**Six-axis robot arm for machine loading**

**Who needs it**
- Small factories and training workshops that load machines, sort parts and do light assembly by hand. Their benches stand close together, so a slim arm matters.

**What it must do**
- Carry 3 kg at the tool, with the load's centre up to 100 mm in front of the tool face.
- Reach 700 mm from the base axis to the tool face, and set parts down vertically on a bench at foot level 500 mm out.
- Turn at least 300° on its base.
- Move the tool at 1 m/s at full stretch.
- Come back to a taught point within ±0.05 mm.
- Hold arm and load where they are when power fails or the stop button is pressed.

**Limits**
- Mass: 23 kg, so that two people can set it up.
- Shoulder and upper arm: at most 200 mm wide. Foot: at most 240 × 240 mm, plugs aside.
- Motors: 48 V, 1,000 W rated in all. The cabinet also gives 24 V.
- Indoors, 5 to 40 °C.
- No cables outside the arm that a machine door could catch.

**What it must fit**
- Stand: four M10 screws on 124 × 160 mm, and two 6 mm pins 160 mm apart, 15 mm ahead of the front screws.
- Tool: ISO 9409-1-31.5-4-M5.
- Control cabinet: its cables end in a size 10B hood and an M16 round plug for the CAN bus.
- The customer's air hose: two M4 threads for its clip near the elbow.

**Volume, cost and maker**
- 40 a year, built to order.
- Building cost: at most €11,000 an arm.
- The maker is a small machining firm. It can spend €5,000 on tooling for the whole product, and one fitter assembles each arm with hand tools.

**Design reasoning**

## What 3 kg at full stretch asks of the joints

I place J2 36 mm in front of J1 and 389 mm up. J2 to J3 is 288 mm, the forearm line lies 40 mm above J3, J5 is 320 mm along it and the tool face 172 mm further.

- Stretched reach: 36 + 288 + √(492² + 40²) = 818 mm.
- Tool vertical at foot level: J5 is then 217 mm below J2, so it reaches 36 + √(610² − 217²) = 606 mm.

The load's centre is 881 mm from J2, which makes 3 × 9.81 × 0.881 = 26 N m. The arm's own weight adds about 48 N m, so J2 holds 74 N m. J3 holds about 32 N m. J5 holds 3 × 9.81 × 0.272 = 8.0 N m plus 1.4 N m for the wrist.

## Choices that set the layout

| Question | Options | Decision |
|---|---|---|
| Reducers | Planetary; strain wave | Three arcminutes of planetary play is 0.7 mm at the tool, 782 mm from J2. Strain wave. |
| J2 motor | In line; beside the joint with a belt | In line, the 118 mm motor starts 46 mm off centre and makes the shoulder about 248 mm wide. Belt. |
| Link support | One side; fork | The fork costs a cheek and a bearing, but shares side loads and gives the cables a path of their own. Fork. |
| J3 motor | In the elbow; in the upper arm | It is 105 mm long and the elbow 92 mm wide. Upper arm. |
| Housings | Cast; milled from solid | Patterns and core boxes for the large housings would use up the tooling money. Milled. |

## Forks with a drive side and a cable side

Each near cheek is part of its link and carries a reducer, with the belt under a cover. The far cheek is screwed on and carries a 6805 bearing on a hollow journal.

J1's peak torque of 82 N m reaches J2 as a sideways twist. J2's two bearings are 88 mm apart, so even if they shared it as a plain pair, each would see 930 N. A 6805 bears about 2.6 kN standing. The bearing slides in its cheek, and the cheek is centred by it before its screws are tightened, so no dowel has to line up the fork.

The upper arm leans back to a knee and forward again. The J3 motor lies across the knee, which leaves room in front for the folded forearm. At the 90 mm waist, the two 3.5 mm side walls alone see about 7 MPa at J2's peak of 157 N m, against a fatigue strength of about 95 MPa. Stiffness and cutting set the walls, not strength.

## Six drives within 1,000 W

| Joint | Holds | Rated / peak, N m | Motor | Total ratio | Speed |
|---|---|---|---|---|---|
| J1 | no weight | 40 / 82 | 200 W | 160 | 90°/s |
| J2 | 74 N m | 87 / 157 | 400 W | 162 | 90°/s |
| J3 | 32 N m | 40 / 82 | 200 W | 162 | 90°/s |
| J4 | 9.4 N m, wrist bent | 22 / 54 | 100 W | 168 | 150°/s |
| J5 | 9.4 N m | 10 / 28 | 50 W | 160 | 150°/s |
| J6 | little, load on its axis | 7.8 / 23 | 50 W | 80 | 180°/s |

A standard size 25 reducer is rated 67 N m, too little for J2, so J2 gets the high-torque series, as do J3 and J5. Its motor needs 74 / 162 = 0.46 N m of its 1.27 N m before losses. Sealed reducers drag, most of all at 5 °C, so the belts gear down by a further 1.6 or so. The fastest motor, J4's, then turns 25 × 168 = 4,200 rpm, under its limit of 5,000. J6 needs no belt: motor and reducer fit in line in the 75 mm wrist tube and its nose.

## Stopping and holding

J1, J2 and J3 have spring brakes of 1.5 N m, which is about 240 N m at the joint before losses. J1 carries no weight, but without a brake it would coast on when power fails. So it has the same motor as J3, 29 mm longer than one without a brake; it ends 4.5 mm above the foot's floor, over the thin bus cable. Closing at full speed, J1's brake can put up to 240 N m through a reducer with a peak of 82 N m, and 240 / 0.088 = 2.7 kN on each J2 bearing if they shared it as a plain pair. J3's brake can do the same to its own reducer, and J2's can put as much through one with a peak of 157 N m. That is over their ratings, so before release the brakes must be made to slip sooner: at 82 / 162 = 0.5 N m on J1 and J3, and at 157 / 162 = 0.97 N m on J2. J3 needs 0.2 N m to hold and J2 0.46 N m. Whether reducers and bearings bear such stops has then to be tested on the first arm.

Brakes on the wrist would add cost and mass at the far end, so it has none. To hold arm and load, J4 and J5 must get braked motors before release, with room found for them and the added weight checked on J2 and J3. J4's is too long for the elbow, so elbow and upper arm must be reshaped round it, and its brake wires need a plug of their own to pass J3's liner. Whether friction holds J6, which carries little, has to be tested on the first arm, with a part gripped off centre.

J1 stops when a 6 mm pin meets a 4 mm blade on a radius of 60 mm. They touch 4.8° short of half a turn, just past ±175°. The blade rocks between two rubber blocks. J2 and J3 stop with a buffered pin in a curved slot in the far cheek. The wrist tube meets the forearm just past J5's ±120°.

## Cables through turning joints

J1 and J4 turn 350°, so their cables run up the middle of hollow reducers, in a plastic tube that keeps them off the spinning shaft. At J2, J3 and J5 they pass the hollow journals. Strands go in finished: the feed plug is 11.4 mm across its corners and passes the 14 mm tubes, and the small servo plug, 14.6 mm, passes the 16.5 mm liners. Each trunk is clipped on both sides of a joint with a loop between. J1's has 545 mm free, so it twists 175 / 0.545 = 321° per metre. Boards in base, shoulder, upper arm and forearm split off the motor leads.

## Pieces for a machining firm at 40 a year

| Pieces | Material | Process |
|---|---|---|
| Base, shoulder, upper arm, elbow, forearm, cheeks, lids, covers, motor plates | aluminium 6061-T6 | milled, anodised |
| Neck, J4 ring, hub and collar, wrist body, J6 adapter, nose sleeve, tool flange | aluminium 6061-T6 | turned and milled, anodised |
| Support rings | aluminium 7075-T6 | turned, drilled |
| Connector plate, battery strap | aluminium 5052-H32 | laser cut; strap bent |
| J1 stop blade; its blocks | 450 HB wear steel; NBR | blade laser cut; blocks cut from sheet |
| Cable tubes, liners | acetal | turned |
| Four boards | FR4 | bought to drawing |

Milling asks for pockets that open to one side and corners for 20, 16 and 10 mm cutters. Side cutters thin the thick walls of base, shoulder and elbow from inside. One cover serves both sides of the forearm, one support ring serves three joints and one large motor plate serves two.

Motors, reducers, pulleys, belts, bearings, seals and connectors are bought. Motors and reducers weigh 10.0 kg together.

## Building and servicing it

1. Join base housing and top, and glue in the J1 stop. Build neck, shoulder and J1 reducer aside, lower them on and bolt from below.
2. Fit J1's motor and belt, the connector plate and the foot.
3. Work outward: J2 drive, upper arm, J3 drive, elbow, J4 drive. Draw the cables through each joint before it closes.
4. Fit lids, bearings and far cheeks, then forearm, J5 drive, wrist and the forearm's far cheek.
5. Tension the J2, J3 and J5 belts in their slots (J1's and J4's before their housings close), set the zeros and fit the covers.

A 6 mm gauge pin sets the zeros of J1, J2, J3 and J5; marks set J4 and J6. The encoder cells come out with the connector plate. The J2, J3 and J5 belts lie under covers. The J4 belt lies inside the elbow, so changing it means taking off the upper arm's far cheek and the elbow's lid, and drawing the cables back.

## Check against the brief

| Target | Verdict |
|---|---|
| 3 kg, centre 100 mm out | Met by the ratings; J5 is closest, 9.4 of 10 N m |
| Reach 700 mm; vertical at 500 mm | Met: 818 and 606 mm |
| Base turn 300° | Met: 350° |
| 1 m/s at full stretch | Met: on J2, 1.57 rad/s × 0.782 m = 1.23 m/s; more on J1 |
| ±0.05 mm | To be tested |
| Holds on power loss or stop button | Missed in part: J1, J2 and J3 hold, but a loaded wrist can sink |
| 23 kg | Missed: estimated 26.1 kg, to be weighed; the brakes of J4 and J5 will make it more. Before release, most pieces must get lighter or the buyer must agree to the extra weight. |
| 200 mm wide; foot 240 × 240 mm | Met: 176 mm over the upper arm's covers; foot 194 × 210 mm with the connector plate |
| 48 V, 1,000 W | Met: motor ratings add up to 1,000 W |
| 5 to 40 °C | To be tested, cold start above all |
| No outside cables | Met: all run inside, from sockets at the back of the base |
| Stand, tool, cabinet and hose clip | Met for the stand's screws (11 mm holes on 124 × 160 mm), the tool (four M5 on 31.5 mm), the 10B and M16 plugs and the clip (two M4 on the elbow). Open for the stand's pins: their 6 mm holes still need a fit and a position tolerance |
| €11,000; tooling €5,000 | Neither costed yet, which must be done before release; milling without patterns and shared pieces serve both, the added brakes don't |
| One fitter, hand tools | Not shown; to be tried on the first arm, pressed pins and bearings above all |

Other weak spots: only the controller limits J4 and J6, and only it keeps the folded forearm off the base and shoulder. Before release J4 needs a hard stop, as overrunning can tear its cables, and the forearm's forbidden zones must be set in the controller and tested. Cable life at J1, J4 and J5, which twist most, is to be tested. The model still has the 1.5 N m brakes, no stop at J4, motors without brakes at J4 and J5, the elbow and upper arm not yet reshaped, no plug for J4's brake wires and no pieces made lighter.

design.py (build123d, millimetres) builds the pieces and their assembly, and ends with product, the parts list, where each made piece names the folder of its shop programs. Its other words: bodies: what moves as one, the first standing still; joins: how the copies of a body hold; joints: a tree, each at 0 in the pose drawn; couples: gears, screws, belts and cables; cables: drawn only; order: each copy with the way it comes from, and how far; show: about six seconds of the product at work; stands: false if it is held, hung or bolted down; mounted: what a wall, door or bench holds; yearly: how many are made in a year; spec: the ratings, loads, sizes and flows of such a product; drives: what moves each axis; tools: tool points with their payload; tolerances: datums, sizes and fits that matter, by piece. Part 1 of 4:

FILE: design.py
"""Six-axis robot arm for 3 kg, milled from 6061 aluminium.

Shoulder, upper arm and forearm end in forks. The near cheek is part of the link and carries a strain wave reducer, with its belt
under the near cover. The far cheek is screwed on and carries a support bearing, with the harness under the far cover.
The upper arm is one bent piece from J2 to J3, and the round-backed elbow turns between its cheeks.
The pieces of the arm are drawn with X and Y in the arm's plane and +Z toward the near side.
"""

import math
from collections import namedtuple
from functools import cache

from build123d import *


# ---- Axes ----
J2_FORWARD, J2_HEIGHT = 36, 389
UPPER_ARM = 288  # J2 to J3
J4_OFFSET = 40  # J3 to the J4 line
J4_SEAM = 95  # along the J4 line, from the foot of the offset
FOREARM = 225  # J4 seam to J5
WRIST = 172  # J5 to the tool face
# Angles count from J3 plumb over J2, the forearm level and the wrist straight. Plus lifts the tool on J2 and J5, and lowers it on J3.
POSE = {"J1": -5, "J2": 4.5, "J3": 39.5, "J4": -10, "J5": 65, "J6": 0}
RANGE = {"J1": (-175, 175), "J2": (-130, 50), "J3": (-120, 50), "J4": (-175, 175), "J5": (-120, 120), "J6": (-180, 180)}
STOP_BITE = 0.5  # degrees past the range, where the buffers of J2 and J3 first touch
ZERO_PIN_D = 6  # a gauge pin passes through two links when their axis stands at zero

# ---- Screws, pins and shop sizes ----
PITCH = {3: 0.5, 4: 0.7, 5: 0.8}
CLEARANCE = {3: 3.4, 4: 4.5, 5: 5.5}
COUNTERBORE = {3: 6, 4: 8, 5: 9.5}
CAP_HEAD = {3: (5.5, 2.5), 4: (7, 3), 5: (8.5, 4)}  # ISO 4762: head, key
FLAT_HEAD_D = 6.72  # ISO 10642 M3
WASHER_D, WASHER_T = 9, 0.8  # ISO 7089 M4
SMALL_WASHER = (3.2, 7, 0.5)  # ISO 7089 M3
DOWEL_D, DOWEL_L = 4, 12  # ISO 2338
SUNK_M3 = 3.2  # a cap head just under the face
LEAD_IN = 0.5
SLIP = 0.04  # off a made spigot
PRESS = 0.02  # off a reamed hole that holds a pin; the hole that slips over a dowel is as much over
DOWEL_TIGHT, DOWEL_FREE, DOWEL_HOLE_L = DOWEL_D - PRESS, DOWEL_D + PRESS, DOWEL_L / 2 + 1
DOWEL_SLOT = 1  # travel in the slot of a dowel that only clocks a piece
WALL = 3.5  # of the housings
WEB = 6  # wherever a bolt circle or a motor plate is screwed on
BOSS_R, LAND_R = 4.5, 5.5  # round a thread and round a counterbore in a wall
DEEP_R, BASE_R, SHALLOW_R = 10.5, 8.5, 5.5  # pocket corners for cutters of 20, 16 and 10
RELIEF_D, RELIEF_H, RELIEF_START = 63, 68, 16  # thick walls are relieved from inside by a side cutter

# ---- Hollow-shaft strain wave units; heights from the back of the outer flange ----
Reducer = namedtuple("Reducer", "d flange circle holes screw inner_d face inner_circle threads pilot_d pilot shaft_d bore boss back front")
REDUCER = {
    25: Reducer(110, 19, 102, 12, 4, 90, 29, 77, 16, 60, 34, 38, 29, 6, 15.5, 40),
    20: Reducer(90, 14, 84, 12, 3, 72, 26, 62, 16, 50, 31, 30, 21, 5, 12.5, 39),
    17: Reducer(80, 14, 74, 12, 3, 64, 27, 54, 12, 45, 32.5, 25, 19, 5, 15, 41.5),
    14: Reducer(70, 14, 64, 8, 3, 54, 25, 44, 8, 36, 30, 20, 14, 5, 15, 37.5),
}
RUNNING_GAP = 0.05  # between the parts of a bought unit
UNIT_THREAD = 8  # depth of a bought unit's tapped holes
SHAFT_FLAT, SHAFT_FLAT_L, SHAFT_FLAT_ANGLES = 0.5, 9, (45, -45)  # for the pulley's set screws, on the two small hollow shafts
# Cup-type unit of J6
CUP_D, CUP_L, CUP_CIRCLE, CUP_PILOT_D, CUP_PILOT_L = 55.5, 22, 49, 38, 3
CUP_OUT_D, CUP_FACE, CUP_OUT_CIRCLE, CUP_OUT_PILOT_D = 50, 28, 42, 32
CUP_CAM_R, CUP_CAM_L, CUP_SCREW_SEAT, CUP_BORE = 16, 8, 4, 11
END_WASHER = (3.2, 10, 2)  # with an M3 in the end of the motor's shaft, it holds the wave generator against the shaft's shoulder

# ---- Integrated servo motors; standard 60 and 40 flanges ----
Frame = namedtuple("Frame", "side corner_d flange circle screw pilot_d pilot shaft_d shaft key driver_w driver_t rotor_d")
FRAME = {60: Frame(60, 80, 7, 70, 5, 50, 3, 14, 30, 5, 30, 20, 30), 40: Frame(40, 54, 5, 46, 4, 30, 2.5, 8, 25, 3, 20, 11, 18)}
Servo = namedtuple("Servo", "frame length stack")
SERVO = {"J1": Servo(60, 105, 28), "J2": Servo(60, 118, 48), "J3": Servo(60, 105, 28), "J4": Servo(40, 72, 34), "J5": Servo(40, 58, 20), "J6": Servo(40, 58, 20)}
DRIVER_START, DRIVER_END = 12, 50  # behind the flange face
LEAD_GLAND_D, LEAD_GLAND_L, LEAD_OFFSET = 9, 6, 10  # each servo has a flying lead, gripped by a gland
SHAFT_SHOULDER = (10, 1)  # on the J6 shaft: across, and beyond the pilot
KEY_START = 8
SET_SCREW_L = 5  # M4; it ends under the roots of the teeth

# ---- HTD belt stages; they gear down by about 1.6, which pays for the drag of the sealed reducers ----
Stage = namedtuple("Stage", "pitch motor_teeth input_teeth width")
STAGE = {"J1": Stage(5, 20, 32, 10), "J2": Stage(5, 20, 32, 10), "J3": Stage(5, 20, 32, 10), "J4": Stage(3, 24, 40, 6), "J5": Stage(3, 24, 38, 6)}
PITCH_LINE = {5: 0.57, 3: 0.38}  # above the pulley's tips
BELT_BACK = {5: 1.7, 3: 1.2}
PULLEY_RIM, BELT_PLAY = 1, 0.5
PULLEY_RISE, J4_PULLEY_AT, J5_PULLEY_AT = 9, 48, 45  # inner faces: of J2 and J3, over the back of the reducer
SLOT_TRAVEL = 5  # for the belt's tension
PLATE_SIZE = {60: (62, 84, 6), 40: (42, 64, 6)}  # along the slots, across, thick
PLATE_SCREWS = {60: (40, 74), 40: (22, 52)}
PLATE_R = 8
J1_PLATE_TAIL, J1_PLATE_SCREW_X, J1_PLATE_EYE = 13, (-36.5, -20.5), (-37.5, 0)  # its screws, and an eye for a spring balance, lie at the window
EYE_D = 6.5

# ---- Base; heights from the floor ----
FLANGE_L, FLANGE_W, FLANGE_T, FLANGE_R, FLANGE_EDGE = 190, 210, 18, 12, 1
FOOT_HOLES, FOOT_HOLE_D = (124, 160), 11  # for M10
FOOT_PIN_X, FOOT_PIN_D = 77, 6
FLANGE_FLOOR, FLANGE_PAD = 2.5, 8
FOOT_RELIEF, FOOT_RELIEF_Y, FOOT_RELIEF_DEPTH = (96, 16), 92, 13
DRUM_R, BOX_BACK, BOX_HALF = 80, -103, 62
BASE_SEAM, BASE_TOP = 118, 150
DRUM_EDGE, BOX_EDGE = 2, 8
BASE_SCREW_R, BOX_SCREW, TOP_SCREW_SEAT = 73.5, (-83, 56), 22
BASE_DOWELS, FLANGE_DOWELS = ([(x, 56), (x, -56)] for x in (-95, -93))
BOX_LAND = (-77, 50)  # front end and inner face of the rear corner posts
BASE_CEILING, BASE_HUB_R, J1_SEAT, BASE_RELIEF_R = 144, 45, 145, 76.8
J1_MOTOR_X, J1_SHAFT_ROOM_R = -51.5, 12
EARTH_AT = (-42, -44)
PANEL_T, PANEL_HALF, PANEL_LOW, PANEL_HIGH = 4, 60, 10, 138
PANEL_SCREW_Y, PANEL_SCREW_Z = 55, (44, 106)
WINDOW_HALF, WINDOW_TOP = 49, 104
CONNECTOR_Z, CONNECTOR_HOLES, CONNECTOR_CUTOUT = 79, (83, 32), (66, 35)  # size 10B bulkhead housing
CONNECTOR_FOOT, CONNECTOR_BODY = (93, 43, 4), (72, 41, 29)
HOOD_L, HOOD_END, GLAND_AF, GLAND_L, INSERT_L = 74, (66, 39), 28, 20, 7
LEVER_T, LEVER_PIN_R, LEVER_PIVOT, LEVER_CATCH = 1.5, 2.5, (-5, 22), (3, 35)  # points: up, and out from the panel
LEVER_CHEEK = ((-12, 17), (-2, 14), (16, 26), (24, 30), (24, 42), (16, 43), (8, 53), (-8, 53), (-12, 45), (-3, 42), (-2, 33), (-12, 27))
LEVER_GRIP = ((22, 39), (34, 44), (34, 46), (22, 42))
BUS_SOCKET, BUS_SOCKET_D = (-39, 23), 16  # GX16, M16 x 1
BUS_RING_R, BUS_RING_Z, BUS_KNURLS = 11.5, (10, 21), 24
BUS_PLUG = ((8, -INSERT_L), (8, 0), (9.5, 0), (9.5, 2), (8, 2), (8, 9), *[(BUS_RING_R, z) for z in BUS_RING_Z], (9, 23), (8.5, 24), (7, 40), (7, 50))
CELL_D, CELL_L, PACK_AT, PACK_PLAY = 14.5, 50, (9, 41), 0.5  # two ER14505
CELL_PLUG_D, CELL_PLUG_L, CELL_CLIP = 8, 22, (44.5, 79)  # the pack's in-line plug is clipped to the connector plate
STRAP_T, STRAP_W, STRAP_FOOT, STRAP_TAB = 1.5, 20, 11, (10, 8)  # tab: wide, long

# ---- Neck; heights from its underside ----
NECK_LOW, NECK_H, NECK_FOOT_R, NECK_FOOT_H, NECK_BLEND_R, NECK_FLAT = 151, 45, 68, 7, 12, 76
NECK_FLOOR, NECK_BOSS_R, NECK_BOSS = 28, 21, 42.5
NECK_POCKET, NECK_POCKET_R, NECK_LAND = (124, 140), 73, (43, 47)
NECK_SCREW_R, NECK_SCREW_ANGLES, NECK_SCREW_SEAT, NECK_DOWEL_X = 52.5, (20, 45, 135, 160), 23, 55
J1_STOP_R, J1_STOP_D, J1_STOP_L, J1_STOP_SUNK, J1_STOP_LAND_R, NECK_SKIRT = 60, 6, 28, 22, 7, 4
J1_ZERO_R, J1_ZERO_ANGLE = 73, 105  # under the shoulder's cable cover
TUBE_D, TUBE_BORE, TUBE_L, TUBE_SEAT, TUBE_COLLAR = 17, 14, 76, 9, (21, 2)
TUBE_PRESS, TUBE_BARB, TUBE_BARB_L, TUBE_END_PLAY = 0.1, 0.3, 3, 0.2

# ---- J1 stop: just past the range the neck's pin meets a blade, which rocks on its foot between two rubber blocks in the base top ----
RUBBER_T = 12  # NBR sheet, 90 Shore A
BLADE_X, BLADE_T, BLADE_W, BLADE_TONGUE, BLADE_FOOT = 55.5, 4, 21, (6.5, 7), (10, 4)  # tongue and foot: wide, high
WELL_W, WELL_DEPTH, WELL_R, WELL_WALL, FOOT_SLOT_W = 23, 26, 3.3, 5, 5
BLOCK_W, BLOCK_H = 16, 20

# ---- Forks. An outline wraps its rounds (x, y, radius) anticlockwise; a negative radius is hollow ----
HALF, CHEEK = 46, 60  # inner and outer faces of the shoulder's cheeks; the flats of elbow and collar
SWING_GAP, CHEEK_SCREW_SEAT = 2, -54
Cover = namedtuple("Cover", "rounds depth chamfer terraces screws seat crease")
CREASE_STEP, COVER_SKIN, COVER_LAND_R, COVER_LAND_STEP = 1, 2.6, 4.5, 0.6

# Shoulder, about J2
SHOULDER_FOOT = NECK_LOW + NECK_H - J2_HEIGHT
NECK_GAP = 0.5  # the far cheek and its cover stand clear of the neck, so that the bearing alone centres them
SHOULDER = Cover(
    rounds=((-91, SHOULDER_FOOT + 12, 12), (31, SHOULDER_FOOT + 12, 12), (-54, -145, 100), (63, -80, -24), (0, 0, 68), (-121, -30, -55), (-58, -113, 45)),
    depth=24, chamfer=10, terraces=(2, 6, 10), seat=6,
    screws=((0, 62), (34, -73), (36, -184), (-97, -167), (-76, -72)),
    crease=((-22, -200), (-2, -110), (70, -18)))
FRONT_TOP, FRONT_DOME_R, FRONT_DOME_ANGLE = -125, 220, 20  # the round of the neck runs up the front to this height, and then leans back on an arc
FRONT_COVE_R = 4.2  # between that round and the near cheek
SHOULDER_THROAT = ((-110, -50), (-40, -50), (0, -63), (110, -86), (110, 80), (-110, 80))  # what the upper arm sweeps
SHOULDER_RELIEF, SHOULDER_RELIEF_H = ((4.5, -150), (4.5, -126)), 51  # ends of the hollow behind the round front
SHOULDER_FLOOR, SHOULDER_CABLE_D = 8, 40
SHOULDER_CHEEK_SCREWS, SHOULDER_DOWEL = ((-90, -187), (22, -187), (20, -90), (-10, -69), (-64, -56)), (-62, -188)
J2_MOTOR, SHOULDER_BOARD = (-55, -134), (5.5, -146)

# Upper arm, about J2: a waisted link leans back to the knee, and the fork leans forward from there to J3
KNEE, KNEE_R, J3_AT, FORK_R = (-58, 137), 67, (0, UPPER_ARM), 66
FORK_ANGLE = math.degrees(math.atan2(UPPER_ARM - KNEE[1], -KNEE[0]))
ARM = Cover(
    rounds=((*KNEE, KNEE_R), (199, 123, -190), (*J3_AT, FORK_R), (740, -103, 900)),
    depth=20, chamfer=14, terraces=(2, 6, 10, 14), seat=6,
    screws=((-64, 291), (31, 224), (2, 125), (-117, 157)),
    crease=((-108, 72), (-43, 177), (56, 256)))
ARM_R, ARM_EDGE, KNEE_BLEND_R = 62, 4, 20
WAIST_FRONT, WAIST_BACK = (138, 140, -131), (-135, 24, -75)
LINK_ROUNDS = ((0, 0, ARM_R), WAIST_FRONT, (*KNEE, 60), WAIST_BACK)
LINK_EDGE_ROUNDS = ((0, 0, ARM_R), WAIST_FRONT, (18, 108, -7), (*KNEE, 73), (-76, 58, -7), WAIST_BACK)  # its chamfer runs out at the foot of the fork
ARM_HALF, LID_T, ARM_RECESS_D = HALF - SWING_GAP, 6, 113
ARM_FORK, ARM_CHEEK, ARM_SKIN = HALF + SWING_GAP, 68, 4  # inner and outer faces of its cheeks, and their floors
ARM_THROAT, ARM_THROAT_R, THROAT_TIP_R = (-10, 294), 96, 4  # what the elbow's back and crown sweep
J3_SEAT, J3_HUB_R, J3_MOAT_ANGLE, J3_CENTRES = 58, 50, 90, 159.7  # the reducer is sunk in the near cheek, and the motor lies across the knee
ARM_BOARD, ARM_BOARD_ANGLE, ARM_BOARD_FLOOR = (-22, 80), 23, 33
ARM_CHEEK_SCREWS, ARM_DOWEL = ((4, 146), (14, 193), (-91, 225), (-117, 121), (-84, 82)), (-48, 199)
LID_SCREWS, LID_DOWELS = ((40.5, -40.5), (-40.5, -40.5), (53, 22), (-55.5, 24), (28, 60)), ((0, -57.5), (-109.5, 180))
LID_SKIN, LID_HUB_R, LID_TONGUE = 2, 36, 54  # the tongue holds the dowel and the zero hole
STOP_R, STOP_PIN, BUFFER, STOP_SLOT = 45, (12, 36), (11.5, 25, 16), 27
STOP_BOSS_R, STOP_BOSS_H, STOP_ANGLE = 12, 20, {"J2": 90, "J3": 45}  # on the lids of upper arm and elbow
CHEEK_HUB_R, STOP_LAND_R = 26, 21  # the cheek keeps its full thickness round the bearing and the slot
ARM_ZERO, ELBOW_ZERO = (-20, -50), (0, -48)  # about J2 and about J3

# Support ring and its 6805 bearing
BEARING_BORE, BEARING_SPLIT, BEARING_D, BEARING_W = 25, 28.8, 37, 7
RING_FLANGE_D, RING_FLANGE_T, RING_SPIGOT_D, RING_SPIGOT_L = 68, 4, 51, 2
RING_NECK_D, RING_NECK_L, RING_END, RING_BORE = 29, 11, 21, 19
RING_L = RING_SPIGOT_L + RING_FLANGE_T + RING_END
LINER_BORE, LINER_COLLAR = 16.5, (23, 1.5)
RING_SCREW_R, RING_SCREW_ANGLES = 30, (35, 145, 215, 325)
CLIP_GROOVE_D, CLIP_GROOVE_W, CLIP_T, CLIP_D = 23.9, 1.3, 1.2, 30  # DIN 471 for 25

# Elbow, about J3
HEAD_R, HEAD_RISE, HEAD_EDGE = 80, (4, 17), 5  # the back is round about J3, and rises to the crown about a second centre
NOSE_R, NOSE_EDGE, NOSE_LAND = 56, 1, 4
BELLY_R, CHIN_ANGLE, CHIN_BLEND_R = 79, 20, 12  # under the nose a cone widens to the round about J3
CROWN_HOLE_X, CROWN_HOLE_ANGLE, CROWN_HOLE_L = -7, 21, 12  # two M4 on the crown take the buyer's hose clip
HEAD_RECESS_R, HEAD_OPENING_R = 63, 61  # round the reducer, and under the lid
HEAD_FLOOR = J3_SEAT - REDUCER[20].face - WEB
HEAD_LID_R, HEAD_LID_T, HEAD_LID_PLAY, HEAD_LID_CIRCLE = 64, 5, 0.3, 118
HEAD_LID_DOWEL_ANGLES, HEAD_RING_SUNK, HEAD_RING_ANGLE = (120, 240), 6, -45
HEAD_RELIEF_D, HEAD_RELIEF_W = 80, 15  # the head is hollowed behind its opening in two tiers: rounds, and how many widths high
HEAD_RELIEFS = ((((0, 0, 71), (18, 38, 40.5), (-4, 8, 71)), 4), (((0, 0, 73), (18, 44, 40.5), (-3, 11, 73)), 3))
HEAD_LEDGE_T = HEAD_FLOOR - HEAD_RELIEFS[0][1] * HEAD_RELIEF_W + HALF - HEAD_LID_T  # under the lid
J4_BACK, J4_BORE, J4_BORE_END, J4_RING_SKIRT = 63, 84, 58, 3
J4_PASSAGE_D, J4_PASSAGE_END = 58, 40  # round the pulley
J4_RING_AT = J4_BACK + REDUCER[17].flange - J4_RING_SKIRT
J4_FLANGE_R, J4_FLANGE_W, J4_FLANGE_T, J4_FLANGE_CIRCLE, J4_FLANGE_ANGLES = 52, 74, 5.5, 94, (50, 76, 104, 130)  # of the ring, sunk in the nose
J4_CENTRES, J4_MOTOR_FACE, J4_MOTOR_Z = 43, 34, -2  # the motor passes the end of the J3 reducer
J4_PLATE_T, J4_FOOT_W, J4_FOOT_SCREWS = 10, 74, 60
J4_MARK_FROM_GAP = 3  # the J4 zero marks on the far flats, which then lie in one plane
CROSS_SCREWS = ((7.5, -14), (11.5, 0), (7.5, 14))  # from the J4 seam and the J4 line, on both sides of the seam

# Forearm, about the middle of the J4 seam
SEAM_GAP, COLLAR_R, COLLAR_END = 1.5, 52, 50
HUB_END, HUB_POCKET, COLLAR_LEDGE_R, COLLAR_PILOT_D, COLLAR_BORE = 19.5, (17, 31, 5), 39.5, 36, 28
COLLAR_BOLT_SPAN, ACCESS_D, ACCESS_PLUG = (58, 42), 6, (8, 1, 6.4, 4)  # four M5 clamp forearm, collar and hub; their key passes plugged holes in the fork
FORE = Cover(
    rounds=((68, 0, 52), (FOREARM, 0, 47)),
    depth=16, chamfer=14, terraces=(3, 7, 10.5, 14), seat=4,
    screws=((72, 46), (72, -46), (206, 41.5), (206, -41.5)),
    crease=None)
FORK, FORE_CHEEK = 38, 52  # inner and outer faces of its cheeks
LIP_GAP = 0.5  # the lips of both cheeks stand clear of the collar's flats, so that the pilot alone centres the forearm
FORK_ROOT, SCOOP_R, SCOOP_SHIFT = 177, 36, 4
FORE_ROOM = ((56, -60), (139, -60), (171, -4), (171, 4), (139, 60), (56, 60))
FORE_CHEEK_SCREWS, FORE_DOWEL = ((58, 44), (58, -44), (168, 41), (168, -41)), (112, 45)
J5_CENTRES, FORE_BOARD, WRIST_ZERO = 101.8, (81, 0), (31.5, 22)

# Wrist, along its own axis from J5
TUBE_R, TUBE_END, NOSE_D, NOSE_END, TOOL_D = 37.5, 117, 64, 160, 58
WRIST_HUB_R, WRIST_NEAR, WRIST_FAR = 38, 20, -24
WRIST_BORE, WRIST_FLOOR, WRIST_LOBE_R, WRIST_CABLE_D, WRIST_CABLE_Z = 56, 41, 34.5, 16, -11
WRIST_WALL = (-2.5, -0.5)  # shuts the spinning J5 shaft off from the J6 lead
ADAPTER_AT, ADAPTER_D, ADAPTER_T, ADAPTER_CIRCLE, ADAPTER_NOSE_D, ADAPTER_L = 108, 70, 4, 64, 56, 18
NOSE_SCREW_X, NOSE_SCREW_COUNT, NOSE_LIP = 121.5, 6, 1.5
SEAL_W, ORING_CORD, MOTOR_ORING_CORD = 4, 1.5, 1
GLAND_DEEP, GLAND_WIDE = 0.8, 1.4  # of an O-ring's groove, in cords
MARK_D, MARK_DEPTH, MARK_ANGLE = 2.5, 1.5, 175  # the J6 zero marks
TOOL_SCREW_GRIP = 10
TOOL_CIRCLE, TOOL_RECESS_D, TOOL_RECESS, TOOL_PIN_D = 31.5, 20, 6, 5  # ISO 9409-1-31.5-4-M5

# ---- Boards ----
BOARD_T, BOARD_R, BOARD_HOLE_D, STANDOFF_H, STANDOFF_AF = 1.6, 3, 3.2, 10, 5.5
BUS_BOARD, BUS_HOLES = (66, 38), (58, 30)
INLET_BOARD, INLET_HOLES, INLET_AT = (90, 66), (80, 56), (19, 0)
PLUG = {  # header and plug, mated: along X, along Y, high
    "Supply plug": (15.5, 8.1, 26), "Feed plug": (10.2, 5.2, 20),  # XT60 and XT30
    "Signal plug": (6, 8.4, 15),  # Nano-Fit, 6 ways
    "Large servo plug": (7.4, 18.6, 17), "Small servo plug": (7.4, 12.6, 17),  # Micro-Fit, 10 and 6 ways
    "CAN plug": (5.8, 12.4, 10), "Control plug": (5.8, 9.9, 10), "Battery plug": (5.8, 7.4, 10),  # JST XH, 4, 3 and 2 ways
}
SUPPLY_PITCH, FEED_PITCH = 7.2, 5
POWER_PINS = {"Supply plug": (SUPPLY_PITCH, 4.5), "Feed plug": (FEED_PITCH, 1.8)}  # pitch and hole
SERVO_PITCH = 3  # Micro-Fit; the three lower rows of poles of all plugs on a board lie in line
FEED_X, FEED_Y, SIGNAL_X, SIGNAL_Y, SERVO_X = 19, 12, 21, -8, 7
INLET_FEED_Y, INLET_SIGNAL_Y = 26, 1
WAY_IN = {"feed in": ("Feed plug", -FEED_X, FEED_Y), "signal in": ("Signal plug", -SIGNAL_X, SIGNAL_Y)}
WAY_OUT = {"feed out": ("Feed plug", FEED_X, FEED_Y), "signal out": ("Signal plug", SIGNAL_X, SIGNAL_Y)}
PORTS = {
    "Inlet board": {"supply": ("Supply plug", -24, INLET_FEED_Y), "J2 feed": ("Feed plug", 9, INLET_FEED_Y), "feed out": ("Feed plug", 27, INLET_FEED_Y),
                    "CAN": ("CAN plug", -28, INLET_SIGNAL_Y), "J1": ("Large servo plug", -8, INLET_SIGNAL_Y + SERVO_PITCH), "signal out": ("Signal plug", 8, INLET_SIGNAL_Y),
                    "control": ("Control plug", 30, INLET_SIGNAL_Y), "battery": ("Battery plug", 38, -16)},
    "Shoulder board": {**WAY_IN, "J2 feed": ("Feed plug", 0, FEED_Y), "J2": ("Large servo plug", 0, SIGNAL_Y + SERVO_PITCH), **WAY_OUT},
    "Upper arm board": {**WAY_IN, "J3": ("Large servo plug", -SERVO_X, SIGNAL_Y + SERVO_PITCH), "J4": ("Small servo plug", SERVO_X, SIGNAL_Y), **WAY_OUT},
    "Forearm board": {**WAY_IN, "J5": ("Small servo plug", -SERVO_X, SIGNAL_Y), "J6": ("Small servo plug", SERVO_X, SIGNAL_Y)},
}

# ---- Harness ----
TRUNK_D, STRAND_D, LEAD_D, WIRE_D, SIGNAL_D, CELL_LEAD_D, CELL_WIRE_D = 10, 4.5, {60: 6, 40: 4}, 4, 3, 2.5, 1.3  # a trunk is two or three strands side by side
CLIP_POST_H, BASE_POST_H, P_CLIP_T, P_CLIP_W, P_CLIP_REACH = 10, 40, 1, 8, 9
# Each clip: its screw, and the way from there to its loop
BASE_CLIP = (61, -8, 180)
SHOULDER_CLIPS = ((-9, -180, 90), (13, -72, 0))
ARM_CLIP, ARM_CHEEK_CLIP = (-13.5, 41, 210), (-14, 191, -30)
ELBOW_CLIP = (-12, 54, 90)
FORE_CLIPS = ((124, 40, -90), (134, -38, 90))

CENTRED = (Align.CENTER, Align.CENTER, Align.MIN)
HANGING = (Align.CENTER, Align.CENTER, Align.MAX)
ALONG_X = Rot(0, 90, 0)  # turns +Z to +X
FLIP = Rot(180, 0, 0)


# ---- Patterns ----
def polar(radius, angle):
    return radius * math.cos(math.radians(angle)), radius * math.sin(math.radians(angle))


def bolt_circle(diameter, count, start=None):
    """Evenly spaced points, half a step off the X axis unless a start is given."""
    step = 360 / count
    return [polar(diameter / 2, (step / 2 if start is None else start) + k * step) for k in range(count)]


def corners(length, width):
    return [(x * length / 2, y * width / 2) for x, y in ((1, 1), (-1, 1), (-1, -1), (1, -1))]


def above(points, z=0, frame=Location()):
    """Places for holes and screws that enter from +Z."""
    return [frame * Pos(x, y, z) for x, y in points]


def below(points, z=0, frame=Location()):
    """Places for holes and screws that enter from -Z."""
    return [frame * Pos(x, y, z) * FLIP for x, y in points]


def outer_holes(size):
    return bolt_circle(REDUCER[size].circle, REDUCER[size].holes)


def inner_holes(size):
    return bolt_circle(REDUCER[size].inner_circle, REDUCER[size].threads)


def shaft_holes(size):
    return bolt_circle((REDUCER[size].shaft_d + REDUCER[size].bore) / 2, 3, 0)


def motor_holes(frame):
    return bolt_circle(FRAME[frame].circle, 4)


BASE_SCREWS = [polar(BASE_SCREW_R, angle) for angle in range(-120, 121, 30)] + [(BOX_SCREW[0], side * BOX_SCREW[1]) for side in (1, -1)]
PANEL_SCREWS = [(side * PANEL_SCREW_Y, z) for side in (1, -1) for z in PANEL_SCREW_Z]
PACK_HALF = CELL_L / 2 + 2 * STRAP_T
STRAP_H, STRAP_TAB_Y = CELL_D + PACK_PLAY, CELL_D + PACK_PLAY + STRAP_T / 2
STRAP_SCREWS = [(side * (PACK_HALF + STRAP_FOOT - 4), 0) for side in (1, -1)]
J1_PLATE_SCREWS = [(x, side * PLATE_SCREWS[60][1] / 2) for side in (1, -1) for x in J1_PLATE_SCREW_X]
J1_ZERO = polar(J1_ZERO_R, J1_ZERO_ANGLE)
NECK_SCREWS = [polar(NECK_SCREW_R, side * angle) for side in (1, -1) for angle in NECK_SCREW_ANGLES]
NECK_DOWELS = [(NECK_DOWEL_X, 0), (-NECK_DOWEL_X, 0)]
RING_SCREWS = [polar(RING_SCREW_R, angle) for angle in RING_SCREW_ANGLES]
ARM_STOP, ELBOW_STOP = (polar(STOP_R, angle) for angle in STOP_ANGLE.values())
HEAD_LID_SCREWS = bolt_circle(HEAD_LID_CIRCLE, 6)
HEAD_LID_DOWELS = [polar(HEAD_LID_CIRCLE / 2, angle) for angle in HEAD_LID_DOWEL_ANGLES]
HEAD_ROUNDS = ((0, 0, HEAD_R), (2 * J4_SEAM, 0, HEAD_R), (2 * J4_SEAM, HEAD_RISE[1], HEAD_R), (*HEAD_RISE, HEAD_R))
J4_FLANGE_SCREWS = [polar(J4_FLANGE_CIRCLE / 2, side * angle) for side in (1, -1) for angle in J4_FLANGE_ANGLES]
COLLAR_BOLTS = corners(*COLLAR_BOLT_SPAN)
ADAPTER_SCREWS = bolt_circle(ADAPTER_CIRCLE, 4)
CUP_SCREWS = bolt_circle(CUP_CIRCLE, 4, 0)
TOOL_SCREWS = bolt_circle(CUP_OUT_CIRCLE, 8)
J4_FOOT = [(J4_MOTOR_FACE + J4_PLATE_T / 2, J4_OFFSET - J4_CENTRES + side * J4_FOOT_SCREWS / 2) for side in (1, -1)]
NOSE_SCREWS = [Rot(0, 0, 15 + k * 360 / NOSE_SCREW_COUNT) * Pos(NOSE_D / 2, 0, NOSE_SCREW_X) * ALONG_X for k in range(NOSE_SCREW_COUNT)]
NOSE_MARK = Rot(0, 0, MARK_ANGLE) * Pos(NOSE_D / 2, 0, NOSE_END - 3) * ALONG_X
FAR_FLAT = Pos(HALF, 0, 0) * ALONG_X  # of the nose and the collar
ELBOW_MARK, COLLAR_MARK = Pos(0, 0, J4_SEAM - J4_MARK_FROM_GAP) * FAR_FLAT, Pos(0, 0, SEAM_GAP + J4_MARK_FROM_GAP) * FAR_FLAT
TOOL_MARK = Rot(0, 0, MARK_ANGLE) * Pos(TOOL_D / 2, 0, NOSE_END + 3.5) * ALONG_X

# ---- Where things sit within their links ----
PANEL_FACE = Plane((BOX_BACK, 0, 0), x_dir=(0, 1, 0), z_dir=(1, 0, 0)).location  # inner face: x across, y up
STRAP_AT = Pos(*PACK_AT)
J1_PLATE = Pos(J1_MOTOR_X, 0, BASE_SEAM - PLATE_SIZE[60][2])
BLADE_AT = Pos(BLADE_X, 0, BASE_TOP - WELL_DEPTH) * Rot(90, 0, 0)
J2_PLATE = Pos(*J2_MOTOR, HALF - PLATE_SIZE[60][2]) * Rot(0, 0, 90)
J3_PLATE = Pos(*J3_AT, ARM_FORK + ARM_SKIN) * Rot(0, 0, FORK_ANGLE) * Pos(-J3_CENTRES, 0)
J4_PLATE = Pos(J4_MOTOR_FACE, J4_OFFSET - J4_CENTRES, J4_MOTOR_Z) * ALONG_X
J5_PLATE = Pos(FOREARM - J5_CENTRES, 0, FORK - PLATE_SIZE[40][2])
SHOULDER_SOLE = Pos(-J2_FORWARD, SHOULDER_FOOT, 0) * Rot(-90, 0, 0)  # the neck's top, seen from the shoulder
FRONT_DOME_AT = (DRUM_R - J2_FORWARD - FRONT_DOME_R, FRONT_TOP)
HEAD_RING = Rot(0, 0, HEAD_RING_ANGLE) * Pos(0, 0, HEAD_RING_SUNK - RING_FLANGE_T) * FLIP  # on the elbow's lid
NOSE_AXIS = Pos(0, J4_OFFSET, 0) * ALONG_X
CROWN_HOLES = [NOSE_AXIS * Rot(0, 0, 90 + side * CROWN_HOLE_ANGLE) * Pos(NOSE_R, 0, CROWN_HOLE_X) * ALONG_X for side in (1, -1)]
SHOULDER_BOARD_SEAT = Pos(*SHOULDER_BOARD, HALF) * Rot(0, 0, 90) * FLIP
ARM_BOARD_SEAT = Pos(*ARM_BOARD, ARM_BOARD_FLOOR) * Rot(0, 0, ARM_BOARD_ANGLE) * FLIP
FORE_BOARD_SEAT = Pos(*FORE_BOARD, FORK) * Rot(0, 0, -90) * FLIP
INLET_BOARD_SEAT = Pos(*INLET_AT, FLANGE_PAD) * Rot(0, 0, 90)
SCOOPS = [Pos(FOREARM, 0, 0) * Rot(0, 0, angle) * Pos(0, math.copysign(SCOOP_SHIFT, angle), 0) * ALONG_X for angle in RANGE["J5"]]


def cross_screws(seam, way):
    """The three screws on each flat beside the J4 seam, for a piece that is drawn along Z."""
    return [Pos(0, y, seam + way * x) * Rot(0, side * 90, 0) * Pos(0, 0, HALF) for side in (1, -1) for x, y in CROSS_SCREWS]


# ---- Sketches ----
@cache
def outline(rounds, inset=0):
    """Arcs on the rounds, joined by their common tangents."""
    rounds = [(Vector(x, y), r - inset) for x, y, r in rounds]
    tangents = []
    for (a, ra), (b, rb) in zip(rounds, rounds[1:] + rounds[:1]):
        outward = (b - a).normalized().rotate(Axis.Z, -math.degrees(math.acos((ra - rb) / (b - a).length)))
        tangents.append((a + outward * ra, b + outward * rb))
    with BuildSketch() as shape:
        with BuildLine():
            for (start, end), (following, _) in zip(tangents, tangents[1:] + tangents[:1]):
                Line(start, end)
                TangentArc(end, following, tangent=end - start)
        make_face()
    return shape.sketch


def pocket(area, radius, lands=(), land_r=LAND_R):
    """An area less the lands round its screws, with the corners that a cutter leaves."""
    with BuildSketch() as shape:
        add(area)
        if lands:
            with Locations(*lands):
                Circle(land_r, mode=Mode.SUBTRACT)
    return Sketch([Face(face.outer_wire().offset_2d(-radius).offset_2d(radius), face.inner_wires()) for face in shape.faces() if face.area > 8 * radius ** 2])


def shoulder_body(inset=0):
    """The shoulder between its cheeks, before its front is rounded: its outline less what the upper arm sweeps."""
    with BuildSketch() as swept:
        Polygon(*SHOULDER_THROAT, align=None)
        Circle(ARM_R + SWING_GAP)
    with BuildSketch() as shape:
        add(outline(SHOULDER.rounds, inset))
        with Locations((0, SHOULDER_FOOT)):
            Rectangle(ARM_R, -SHOULDER_FOOT, align=Align.MIN)
        add(offset(swept.sketch, inset, mode=Mode.PRIVATE) if inset else swept.sketch, mode=Mode.SUBTRACT)
    return shape.sketch


def over_neck():
    """The strip that the shoulder's far cheek and its cover leave free."""
    with BuildSketch() as shape:
        with Locations((0, SHOULDER_FOOT)):
            Rectangle(4 * DRUM_R, 2 * NECK_GAP)
    return shape.sketch


def before_shoulder():
    """In plan, the space in front of the shoulder's round."""
    cove_z = HALF - FRONT_COVE_R
    cove = Vector(math.sqrt((DRUM_R + FRONT_COVE_R) ** 2 - cove_z ** 2), cove_z)
    touch, far = cove.normalized() * DRUM_R, polar(DRUM_R, -45)
    with BuildSketch(Plane.XZ.shift_origin((-J2_FORWARD, 0, 0))) as shape:
        with BuildLine():
            drum = ThreePointArc(far, (DRUM_R, 0), touch)
            TangentArc(touch, (cove.X, HALF), tangent=drum % 1)
            Polyline((cove.X, HALF), (2 * DRUM_R, HALF), (2 * DRUM_R, far[1]), far)
        make_face()
    return shape.sketch


@cache
def arm_knee(inset=0):
    """The fork of the upper arm between its cheeks."""
    with BuildSketch() as shape:
        add(outline(ARM.rounds, inset))
        with Locations(ARM_THROAT):
            Circle(ARM_THROAT_R + inset, mode=Mode.SUBTRACT)
        if not inset:
            fillet([vertices().sort_by(axis)[-1] for axis in (Axis.X, Axis.Y)], THROAT_TIP_R)
    return shape.sketch


@cache
def arm_body(inset=0):
    """Link and knee together."""
    with BuildSketch() as shape:
        add(outline(LINK_ROUNDS, inset))
        add(arm_knee(inset))
        if not inset:
            on_knee = vertices().filter_by(lambda v: abs(math.dist((v.X, v.Y), KNEE) - KNEE_R) < 0.01)
            fillet(on_knee.sort_by(Axis.Y)[:2], KNEE_BLEND_R)
    return shape.sketch


@cache
def arm_room():
    return pocket(arm_body(WALL), DEEP_R, (*LID_SCREWS, *LID_DOWELS, *ARM_CHEEK_SCREWS), BOSS_R)


@cache
def knee_window():  # in lid and cheek, for the back of the J3 motor and the harness
    return pocket(arm_knee(2 * WALL), DEEP_R, (*ARM.screws, *ARM_CHEEK_SCREWS, ARM_DOWEL, LID_DOWELS[1], ARM_CHEEK_CLIP[:2]), LAND_R + 1)


def j3_motor_window():
    frame = FRAME[SERVO["J3"].frame]
    with BuildSketch() as shape:
        RectangleRounded(frame.side + SLOT_TRAVEL + 2, frame.side + 2, SHALLOW_R)
        with Locations((frame.side / 2, 0)):
            RectangleRounded(2 * frame.driver_t + SLOT_TRAVEL + 4, frame.driver_w + 6, SHALLOW_R)
    return Pos(0, 0, -J3_PLATE.position.Z) * J3_PLATE * shape.sketch


def stop_track(joint, way):
    """The arc on which a buffer runs in its cheek, about the joint."""
    short = math.degrees((STOP_SLOT - BUFFER[1]) / 2 / STOP_R) - STOP_BITE
    start, end = sorted(STOP_ANGLE[joint] + way * angle for angle in RANGE[joint])
    return Edge.make_circle(STOP_R, start_angle=start + short, end_angle=end - short)


def base_outline():
    with BuildSketch() as shape:
        Circle(DRUM_R)
        Rectangle(-BOX_BACK, 2 * BOX_HALF, align=(Align.MAX, Align.CENTER))
        fillet([v for v in shape.vertices() if BOX_BACK < v.X < 0 and abs(abs(v.Y) - BOX_HALF) < 0.01], DEEP_R)  # the cutter rounds the corner between box and drum
    return shape.sketch


@cache
def base_room(ribs=False):
    with BuildSketch() as shape:
        add(offset(base_outline(), -WALL, mode=Mode.PRIVATE))
        for side, edge in ((1, Align.MIN), (-1, Align.MAX)):
            with Locations((BOX_LAND[0], side * BOX_LAND[1])):
                Rectangle(BOX_LAND[0] - BOX_BACK, DRUM_R, align=(Align.MAX, edge), mode=Mode.SUBTRACT)
        if ribs:  # for the J1 stop and the motor plate
            with Locations((BLADE_X + DRUM_R / 2 - WELL_W / 2 - WALL, 0)):
                RectangleRounded(DRUM_R, BLADE_T + 2 * (RUBBER_T + WELL_WALL), WELL_WALL, mode=Mode.SUBTRACT)
            for side in (1, -1):
                with Locations((J1_MOTOR_X + J1_PLATE_SCREW_X[1] + LAND_R - DRUM_R / 2, side * (PLATE_SCREWS[60][1] / 2 - LAND_R + DRUM_R / 2))):
                    RectangleRounded(DRUM_R, DRUM_R, LAND_R, mode=Mode.SUBTRACT)
    return pocket(shape.sketch, BASE_R, BASE_SCREWS + [J1_ZERO] * ribs)


def stop_well():
    with BuildSketch() as shape:
        with Locations((BLADE_X, 0)):
            RectangleRounded(WELL_W, BLADE_T + 2 * RUBBER_T, WELL_R)
    return shape.sketch


def foot_slot():  # in the floor of the well
    with BuildSketch() as shape:
        with Locations((BLADE_X, 0)):
            SlotCenterToCenter(BLADE_FOOT[0], FOOT_SLOT_W)
    return shape.sketch


def base_window():  # behind the connector plate
    with BuildSketch(Plane(Pos(0, 0, -FLANGE_T) * PANEL_FACE)) as shape:
        RectangleRounded(2 * WINDOW_HALF, WINDOW_TOP, SHALLOW_R, align=(Align.CENTER, Align.MIN))
    return shape.sketch


@cache
def shoulder_room():
    reach = FRONT_DOME_R - DRUM_R + math.sqrt(DRUM_R ** 2 - HALF ** 2) - WALL
    with BuildSketch() as shape:
        with Locations(FRONT_DOME_AT):
            Circle(reach)
            Rectangle(2 * reach, -SHOULDER_FOOT, align=(Align.CENTER, Align.MAX))
        add(shoulder_body(WALL), mode=Mode.INTERSECT)
        with Locations((0, SHOULDER_FOOT)):
            Rectangle(4 * DRUM_R, 2 * SHOULDER_FLOOR, mode=Mode.SUBTRACT)
    return pocket(shape.sketch, DEEP_R, (*SHOULDER_CHEEK_SCREWS, SHOULDER_DOWEL), BOSS_R)


@cache
def forearm_room():
    with BuildSketch() as shape:
        add(outline(FORE.rounds, WALL))
        Polygon(*FORE_ROOM, align=None, mode=Mode.INTERSECT)
    return pocket(shape.sketch, DEEP_R, (*FORE_CHEEK_SCREWS, FORE_DOWEL), BOSS_R)


def j4_flange(play=0):
    with BuildSketch() as shape:
        Circle(J4_FLANGE_R + play)
        Rectangle(J4_FLANGE_W + 2 * play, 4 * J4_FLANGE_R, mode=Mode.INTERSECT)
        fillet(vertices(), SHALLOW_R + play)
    return shape.sketch


def section(*points):
    """Half the section of a turned piece: (radius, height)."""
    with BuildSketch(Plane.XZ) as shape:
        Polygon(*points, align=None)
    return shape.sketch


# ---- Features, used inside BuildPart ----
def layer(sketch, low, high, mode=Mode.ADD):
    extrude(Pos(0, 0, low) * sketch, high - low, dir=(0, 0, 1), mode=mode)


def bore(places, diameter, depth):
    with Locations(*places):
        Cylinder(diameter / 2, depth, align=HANGING, mode=Mode.SUBTRACT)


def seat(places, diameter, depth):
    """A bore that fits, with its lead-in."""
    bore(places, diameter, depth)
    with Locations(*places):
        Cone(diameter / 2 - LEAD_IN, diameter / 2 + LEAD_IN, 2 * LEAD_IN, align=HANGING, mode=Mode.SUBTRACT)


def tapped(places, size, depth, blind=True):
    bore(places, size, depth)
    if blind:
        bore(places, size - PITCH[size], depth + 3 * PITCH[size])


def screw_holes(places, size, depth, sunk=0):
    """Clearance holes under the places where the heads bear, counterbored as far above them as given."""
    bore(places, CLEARANCE[size], depth)
    if sunk:
        bore([place * FLIP for place in places], COUNTERBORE[size], sunk)


def countersunk(places, depth):
    bore(places, CLEARANCE[3], depth)
    with Locations(*places):
        Cone(CLEARANCE[3] / 2, FLAT_HEAD_D / 2, (FLAT_HEAD_D - CLEARANCE[3]) / 2, align=HANGING, mode=Mode.SUBTRACT)


def dowel_slot(place, centre, depth):
    """For a dowel that only clocks a piece; it points at the dowel or the bearing that centres it."""
    aim = (place.inverse() * centre).position
    with BuildSketch(Plane(place)) as slot:
        SlotCenterToCenter(DOWEL_SLOT, DOWEL_FREE, rotation=math.degrees(math.atan2(aim.Y, aim.X)))
    extrude(slot.sketch, -depth, mode=Mode.SUBTRACT)


def hole_and_slot(places, depth):
    """What slips over a pair of dowels."""
    bore(places[:1], DOWEL_FREE, depth)
    dowel_slot(places[1], places[0], depth)


def rim_at(part, z):
    """The outer edges of the largest level face at that height."""
    return part.faces().filter_by(Plane.XY).filter_by_position(Axis.Z, z - 0.01, z + 0.01).sort_by(SortBy.AREA)[-1].outer_wire().edges()


def drive_holes(size, joint, plate, board, board_holes, inner):
    """What a near cheek has for its reducer, its motor plate and its bus board."""
    unit, frame = REDUCER[size], SERVO[joint].frame
    centre = Pos(FOREARM if joint == "J5" else 0, 0, 0)
    bore(above([(0, 0)], inner + WEB, centre), unit.pilot_d, WEB)
    tapped(above(outer_holes(size), inner + WEB, centre), unit.screw, WEB, blind=False)
    bore(above([(0, 0)], PLATE_SIZE[frame][2] + WEB, plate), round(2 * flange_radius(joint) + SLOT_TRAVEL + 1), WEB)
    tapped(above(corners(*PLATE_SCREWS[frame]), PLATE_SIZE[frame][2] + WEB, plate), 4, WEB, blind=False)
    tapped(above(corners(*board_holes), 0, board), 3, WEB, blind=False)


def tip_radius(joint, teeth):
    pitch = STAGE[joint].pitch
    return pitch * teeth / math.tau - PITCH_LINE[pitch]


def flange_radius(joint):
    return tip_radius(joint, STAGE[joint].motor_teeth) + STAGE[joint].pitch / 2 + 0.2


def pulley_width(joint):
    return STAGE[joint].width + 2 * (BELT_PLAY + PULLEY_RIM)


# ---- Base ----
def make_base_flange():
    foot_holes, foot_pins = corners(*FOOT_HOLES), [(FOOT_PIN_X, side * FOOT_HOLES[1] / 2) for side in (1, -1)]
    with BuildSketch() as plate:
        with Locations((BOX_BACK + FLANGE_L / 2, 0)):
            RectangleRounded(FLANGE_L, FLANGE_W, FLANGE_R)
    pads = [place.position for place in above(corners(*INLET_HOLES), 0, INLET_BOARD_SEAT)] + [Vector(*spot[:2], FLANGE_PAD) for spot in (EARTH_AT, BASE_CLIP)]
    with BuildSketch() as floor:  # the pads near the wall are joined to it
        add(base_room())
        for pad in pads:
            if pad.length > 0.7 * DRUM_R:
                with Locations(Pos(pad.X, pad.Y) * Rot(0, 0, math.degrees(math.atan2(pad.Y, pad.X))) * Pos(DRUM_R / 2, 0)):
                    SlotCenterToCenter(DRUM_R, 2 * LAND_R, mode=Mode.SUBTRACT)
    with BuildPart() as flange:
        layer(plate.sketch, 0, FLANGE_T)
        chamfer(rim_at(flange, FLANGE_T), FLANGE_EDGE)
        layer(base_room(), FLANGE_PAD, FLANGE_T, Mode.SUBTRACT)
        layer(pocket(floor.sketch, SHALLOW_R), FLANGE_FLOOR, FLANGE_PAD, Mode.SUBTRACT)
        with BuildSketch():  # reliefs, so that it stands on its rim and round its bolts
            with Locations((0, FOOT_RELIEF_Y), (0, -FOOT_RELIEF_Y)):
                SlotOverall(*FOOT_RELIEF)
            with Locations(*[(BOX_BACK + FOOT_RELIEF[1] + 1, side * (FLANGE_W / 2 + BOX_HALF) / 2) for side in (1, -1)]):
                RectangleRounded(1.5 * FOOT_RELIEF[1], 2 * FOOT_RELIEF[1], SHALLOW_R)
        extrude(amount=FOOT_RELIEF_DEPTH, mode=Mode.SUBTRACT)
        with Locations(*[pad for pad in pads if pad.length < 0.7 * DRUM_R]):
            Cylinder(LAND_R, FLANGE_PAD - FLANGE_FLOOR, align=HANGING)
        with Locations((BOX_BACK, BUS_SOCKET[0], BUS_SOCKET[1] - BUS_SOCKET_D / 2 - 1)):  # room for the back of the round socket
            Box(2 * (WALL + BASE_R), BUS_SOCKET_D + 4, FLANGE_T, align=CENTRED, mode=Mode.SUBTRACT)
        tapped(above(corners(*INLET_HOLES), 0, INLET_BOARD_SEAT) + above([BASE_CLIP[:2]], FLANGE_PAD), 3, FLANGE_PAD, blind=False)
        tapped(above([EARTH_AT], FLANGE_PAD), 4, FLANGE_PAD, blind=False)
        bore(above(foot_holes, FLANGE_T), FOOT_HOLE_D, FLANGE_T)
        bore(above(foot_pins, FLANGE_T), FOOT_PIN_D, FLANGE_T)
        screw_holes(below(BASE_SCREWS, WEB), 5, FLANGE_T, sunk=WEB)
        bore(above(FLANGE_DOWELS, FLANGE_T), DOWEL_TIGHT, DOWEL_HOLE_L)
    return flange.part


def make_base_housing():
    height = BASE_SEAM - FLANGE_T
    back = Pos(0, 0, -FLANGE_T) * PANEL_FACE
    with BuildPart() as housing:
        layer(base_outline(), 0, height)
        chamfer(rim_at(housing, height), LEAD_IN)
        layer(base_room(), 0, height, Mode.SUBTRACT)
        with Locations((0, 0, RELIEF_START)):  # the screw bosses remain only at the two ends
            Cylinder(BASE_RELIEF_R, RELIEF_H, align=CENTRED, mode=Mode.SUBTRACT)
        extrude(base_window(), WALL + BASE_R, dir=(1, 0, 0), mode=Mode.SUBTRACT)
        tapped(above(BASE_SCREWS, height), 4, 10)
        tapped(below(BASE_SCREWS), 5, 10)
        tapped(below(PANEL_SCREWS, 0, back), 4, 9)
        bore(above(BASE_DOWELS, height), DOWEL_TIGHT, DOWEL_HOLE_L)
        hole_and_slot(below(FLANGE_DOWELS), DOWEL_HOLE_L)
    return housing.part

def make_base_top():
    height, unit = BASE_TOP - BASE_SEAM, REDUCER[20]
    box_top, seat_z = height - DRUM_EDGE, J1_SEAT - BASE_SEAM
    with BuildSketch() as ceiling:  # round the hub that carries the reducer
        add(base_room(ribs=True))
        Circle(BASE_HUB_R, mode=Mode.SUBTRACT)
        with Locations((J1_MOTOR_X, 0)):
            Circle(J1_SHAFT_ROOM_R)
    with BuildPart() as top:
        layer(base_outline(), 0, box_top)
        for side in (1, -1):  # the chamfers of the rear box run into the drum
            with BuildSketch(Plane.YZ):
                Polygon((side * (BOX_HALF - BOX_EDGE), box_top), (side * (BOX_HALF + BOX_EDGE), box_top - 2 * BOX_EDGE), (side * (BOX_HALF + BOX_EDGE), box_top), align=None)
            extrude(amount=-BOX_BACK, dir=(-1, 0, 0), mode=Mode.SUBTRACT)
        revolve(section((0, 0), (DRUM_R, 0), (DRUM_R, box_top), (DRUM_R - DRUM_EDGE, height), (0, height)), Axis.Z)
        chamfer(rim_at(top, 0), LEAD_IN)
        layer(base_room(ribs=True), 0, seat_z - WEB, Mode.SUBTRACT)
        layer(pocket(ceiling.sketch, SHALLOW_R), seat_z - WEB, BASE_CEILING - BASE_SEAM, Mode.SUBTRACT)
        bore(above([(0, 0)], height), unit.inner_d + 2, BASE_TOP - J1_SEAT)
        seat(above([(0, 0)], seat_z), unit.pilot_d, WEB)
        screw_holes(below(inner_holes(20), seat_z - WEB), 3, WEB)
        screw_holes(above(BASE_SCREWS, TOP_SCREW_SEAT), 4, height, sunk=height)
        tapped(below(J1_PLATE_SCREWS, 0, Pos(J1_MOTOR_X, 0, 0)), 4, 8)
        layer(stop_well(), height - WELL_DEPTH, height, Mode.SUBTRACT)
        layer(foot_slot(), 0, height - WELL_DEPTH, Mode.SUBTRACT)
        bore(above([J1_ZERO], height), ZERO_PIN_D, 8)
        hole_and_slot(below(BASE_DOWELS), DOWEL_HOLE_L)
    return top.part


def make_j1_stop_blade():  # upright along Y from the floor of its well
    top = WELL_DEPTH - LEAD_IN
    with BuildPart() as blade:
        with BuildSketch():
            Rectangle(BLADE_W, top, align=(Align.CENTER, Align.MIN))
            Rectangle(*BLADE_FOOT, align=(Align.CENTER, Align.MAX))
            with Locations((J1_STOP_R - BLADE_X, WELL_DEPTH + BLADE_TONGUE[1])):
                Rectangle(BLADE_TONGUE[0], top, align=(Align.CENTER, Align.MAX))
            fillet(vertices(), LEAD_IN)
        extrude(amount=BLADE_T)
    return blade.part


def make_j1_stop_block():
    with BuildPart() as block:
        with BuildSketch():
            RectangleRounded(BLOCK_W, BLOCK_H, 1)
        extrude(amount=RUBBER_T)
    return block.part


def make_connector_plate():
    with BuildPart() as plate:
        with BuildSketch():
            with Locations((0, PANEL_LOW)):
                RectangleRounded(2 * PANEL_HALF, PANEL_HIGH - PANEL_LOW, 3, align=(Align.CENTER, Align.MIN))
            with Locations((0, CONNECTOR_Z)):
                RectangleRounded(*CONNECTOR_CUTOUT, 2, mode=Mode.SUBTRACT)
        extrude(amount=PANEL_T)
        screw_holes(above(PANEL_SCREWS, PANEL_T), 4, PANEL_T)
        tapped(above(corners(*CONNECTOR_HOLES), PANEL_T, Pos(0, CONNECTOR_Z)), 4, PANEL_T, blind=False)
        tapped(above(STRAP_SCREWS, PANEL_T, STRAP_AT) + above([CELL_CLIP], PANEL_T), 3, PANEL_T, blind=False)
        bore(above([BUS_SOCKET], PANEL_T), BUS_SOCKET_D, PANEL_T)  # tapped M16 x 1
    return plate.part


def make_battery_strap():
    leg, crown, tab = PACK_HALF - STRAP_T / 2, STRAP_H + STRAP_T / 2, STRAP_TAB_Y
    with BuildPart() as strap:
        with BuildSketch(Plane.XZ):
            with BuildLine():
                FilletPolyline((-PACK_HALF - STRAP_FOOT, STRAP_T / 2), (-leg, STRAP_T / 2), (-leg, crown), (leg, crown), (leg, STRAP_T / 2), (PACK_HALF + STRAP_FOOT, STRAP_T / 2), radius=1.5 * STRAP_T)
            trace(line_width=STRAP_T)
        extrude(amount=STRAP_W / 2, both=True)
        with BuildSketch(Plane.YZ):  # a tab on each side keeps the pack from sliding out
            with BuildLine():
                FilletPolyline((-tab, crown - STRAP_TAB[1]), (-tab, crown), (tab, crown), (tab, crown - STRAP_TAB[1]), radius=1.5 * STRAP_T)
            trace(line_width=STRAP_T)
        extrude(amount=STRAP_TAB[0] / 2, both=True)
        screw_holes(above(STRAP_SCREWS, STRAP_T), 3, STRAP_T)
    return strap.part


# ---- Shoulder ----
def neck_section():
    unit = REDUCER[20]
    seat_z, flare = J1_SEAT + unit.face - NECK_LOW, DRUM_R - NECK_FOOT_R
    skirt, recess, pilot, shaft = NECK_FOOT_R - NECK_SKIRT, unit.d / 2 + 1, unit.pilot_d / 2, unit.shaft_d / 2 + 1
    shaft_end = seat_z + unit.back + 1
    with BuildSketch(Plane.XZ) as shape:
        Polygon((skirt + LEAD_IN, 0), (NECK_FOOT_R, 0), (NECK_FOOT_R, NECK_FOOT_H), (DRUM_R, NECK_FOOT_H + flare), (DRUM_R, NECK_H), (TUBE_D / 2, NECK_H),
                (TUBE_D / 2, shaft_end), (shaft, shaft_end), (shaft, seat_z + unit.boss + 0.5), (pilot, seat_z + unit.boss + 0.5), (pilot, seat_z + LEAD_IN),
                (pilot + LEAD_IN, seat_z), (recess, seat_z), (recess, NECK_FOOT_H), (skirt, NECK_FOOT_H), (skirt, LEAD_IN), align=None)
        fillet(vertices().sort_by_distance((NECK_FOOT_R, NECK_FOOT_H))[0], NECK_BLEND_R)
    return shape.sketch


def make_neck():
    seat_z, stop = J1_SEAT + REDUCER[20].face - NECK_LOW, [(-J1_STOP_R, 0)]
    with BuildSketch() as hollow:
        Circle(NECK_POCKET_R)
        Rectangle(*NECK_POCKET, mode=Mode.INTERSECT)
        Rectangle(2 * DRUM_R, 2 * NECK_LAND[0], mode=Mode.SUBTRACT)
        Circle(NECK_LAND[1])
    with BuildSketch() as boss:
        Circle(NECK_BOSS_R)
    with BuildSketch() as skirt:
        Circle(NECK_FOOT_R - NECK_SKIRT)
    with BuildPart() as neck:
        revolve(neck_section(), Axis.Z)
        Box(4 * DRUM_R, 2 * NECK_FLAT, NECK_H, align=CENTRED, mode=Mode.INTERSECT)
        layer(pocket(hollow.sketch, SHALLOW_R, [J1_ZERO]), NECK_BOSS, NECK_H, Mode.SUBTRACT)
        layer(pocket(hollow.sketch, SHALLOW_R, [J1_ZERO]) - boss.sketch, NECK_FLOOR, NECK_BOSS, Mode.SUBTRACT)
        layer(pocket(skirt.sketch, SHALLOW_R, stop, J1_STOP_LAND_R), NECK_FOOT_H, seat_z, Mode.SUBTRACT)
        seat(above([(0, 0)], NECK_BOSS), TUBE_D, TUBE_SEAT)
        bore(below(stop, NECK_FOOT_H), J1_STOP_D - PRESS, J1_STOP_SUNK + 1)
        tapped(below(outer_holes(20), seat_z), 3, NECK_FLOOR - seat_z, blind=False)
        screw_holes(below(NECK_SCREWS, NECK_SCREW_SEAT), 5, NECK_H, sunk=NECK_SCREW_SEAT)
        bore(above(NECK_DOWELS, NECK_H), DOWEL_TIGHT, DOWEL_HOLE_L)
        bore(above([J1_ZERO], NECK_H), ZERO_PIN_D, NECK_H)
    return neck.part


def barbed_section(seat_d, seat_l, inside, collar, length):
    """A plastic tube that is pressed into its seat down to its collar; its barb then springs out behind the seat."""
    inner, press, barb, barb_at = inside / 2, (seat_d + TUBE_PRESS) / 2, seat_d / 2 + TUBE_BARB, seat_l + TUBE_END_PLAY
    return section((inner + 1, collar[1]), (collar[0] / 2, collar[1]), (collar[0] / 2, 0), (press, 0), (press, -barb_at),
                   (barb, -barb_at), (barb, -barb_at - 0.5), (press - 0.25, -barb_at - TUBE_BARB_L),
                   (press - 0.25, -length), (inner + LEAD_IN, -length), (inner, LEAD_IN - length), (inner, collar[1] - 1))


def cable_tube_section():
    return barbed_section(TUBE_D, TUBE_SEAT, TUBE_BORE, TUBE_COLLAR, TUBE_L)


def make_cable_tube():  # keeps the harness off the spinning hollow shaft
    with BuildPart() as tube:
        revolve(cable_tube_section(), Axis.Z)
    return tube.part


def make_motor_plate(frame, screws, tail=0):
    length, width, thick = PLATE_SIZE[frame]
    with BuildPart() as plate:
        with BuildSketch():
            with Locations((-tail / 2, 0)):
                RectangleRounded(length + tail, width, PLATE_R * frame / 60)
            with Locations(*screws):
                SlotCenterToCenter(SLOT_TRAVEL, CLEARANCE[4], mode=Mode.SUBTRACT)
        extrude(amount=thick)
        seat(below([(0, 0)]), FRAME[frame].pilot_d, thick)
        tapped(below(motor_holes(frame)), FRAME[frame].screw, thick, blind=False)
        if tail:
            bore(below([J1_PLATE_EYE]), EYE_D, thick)
    return plate.part
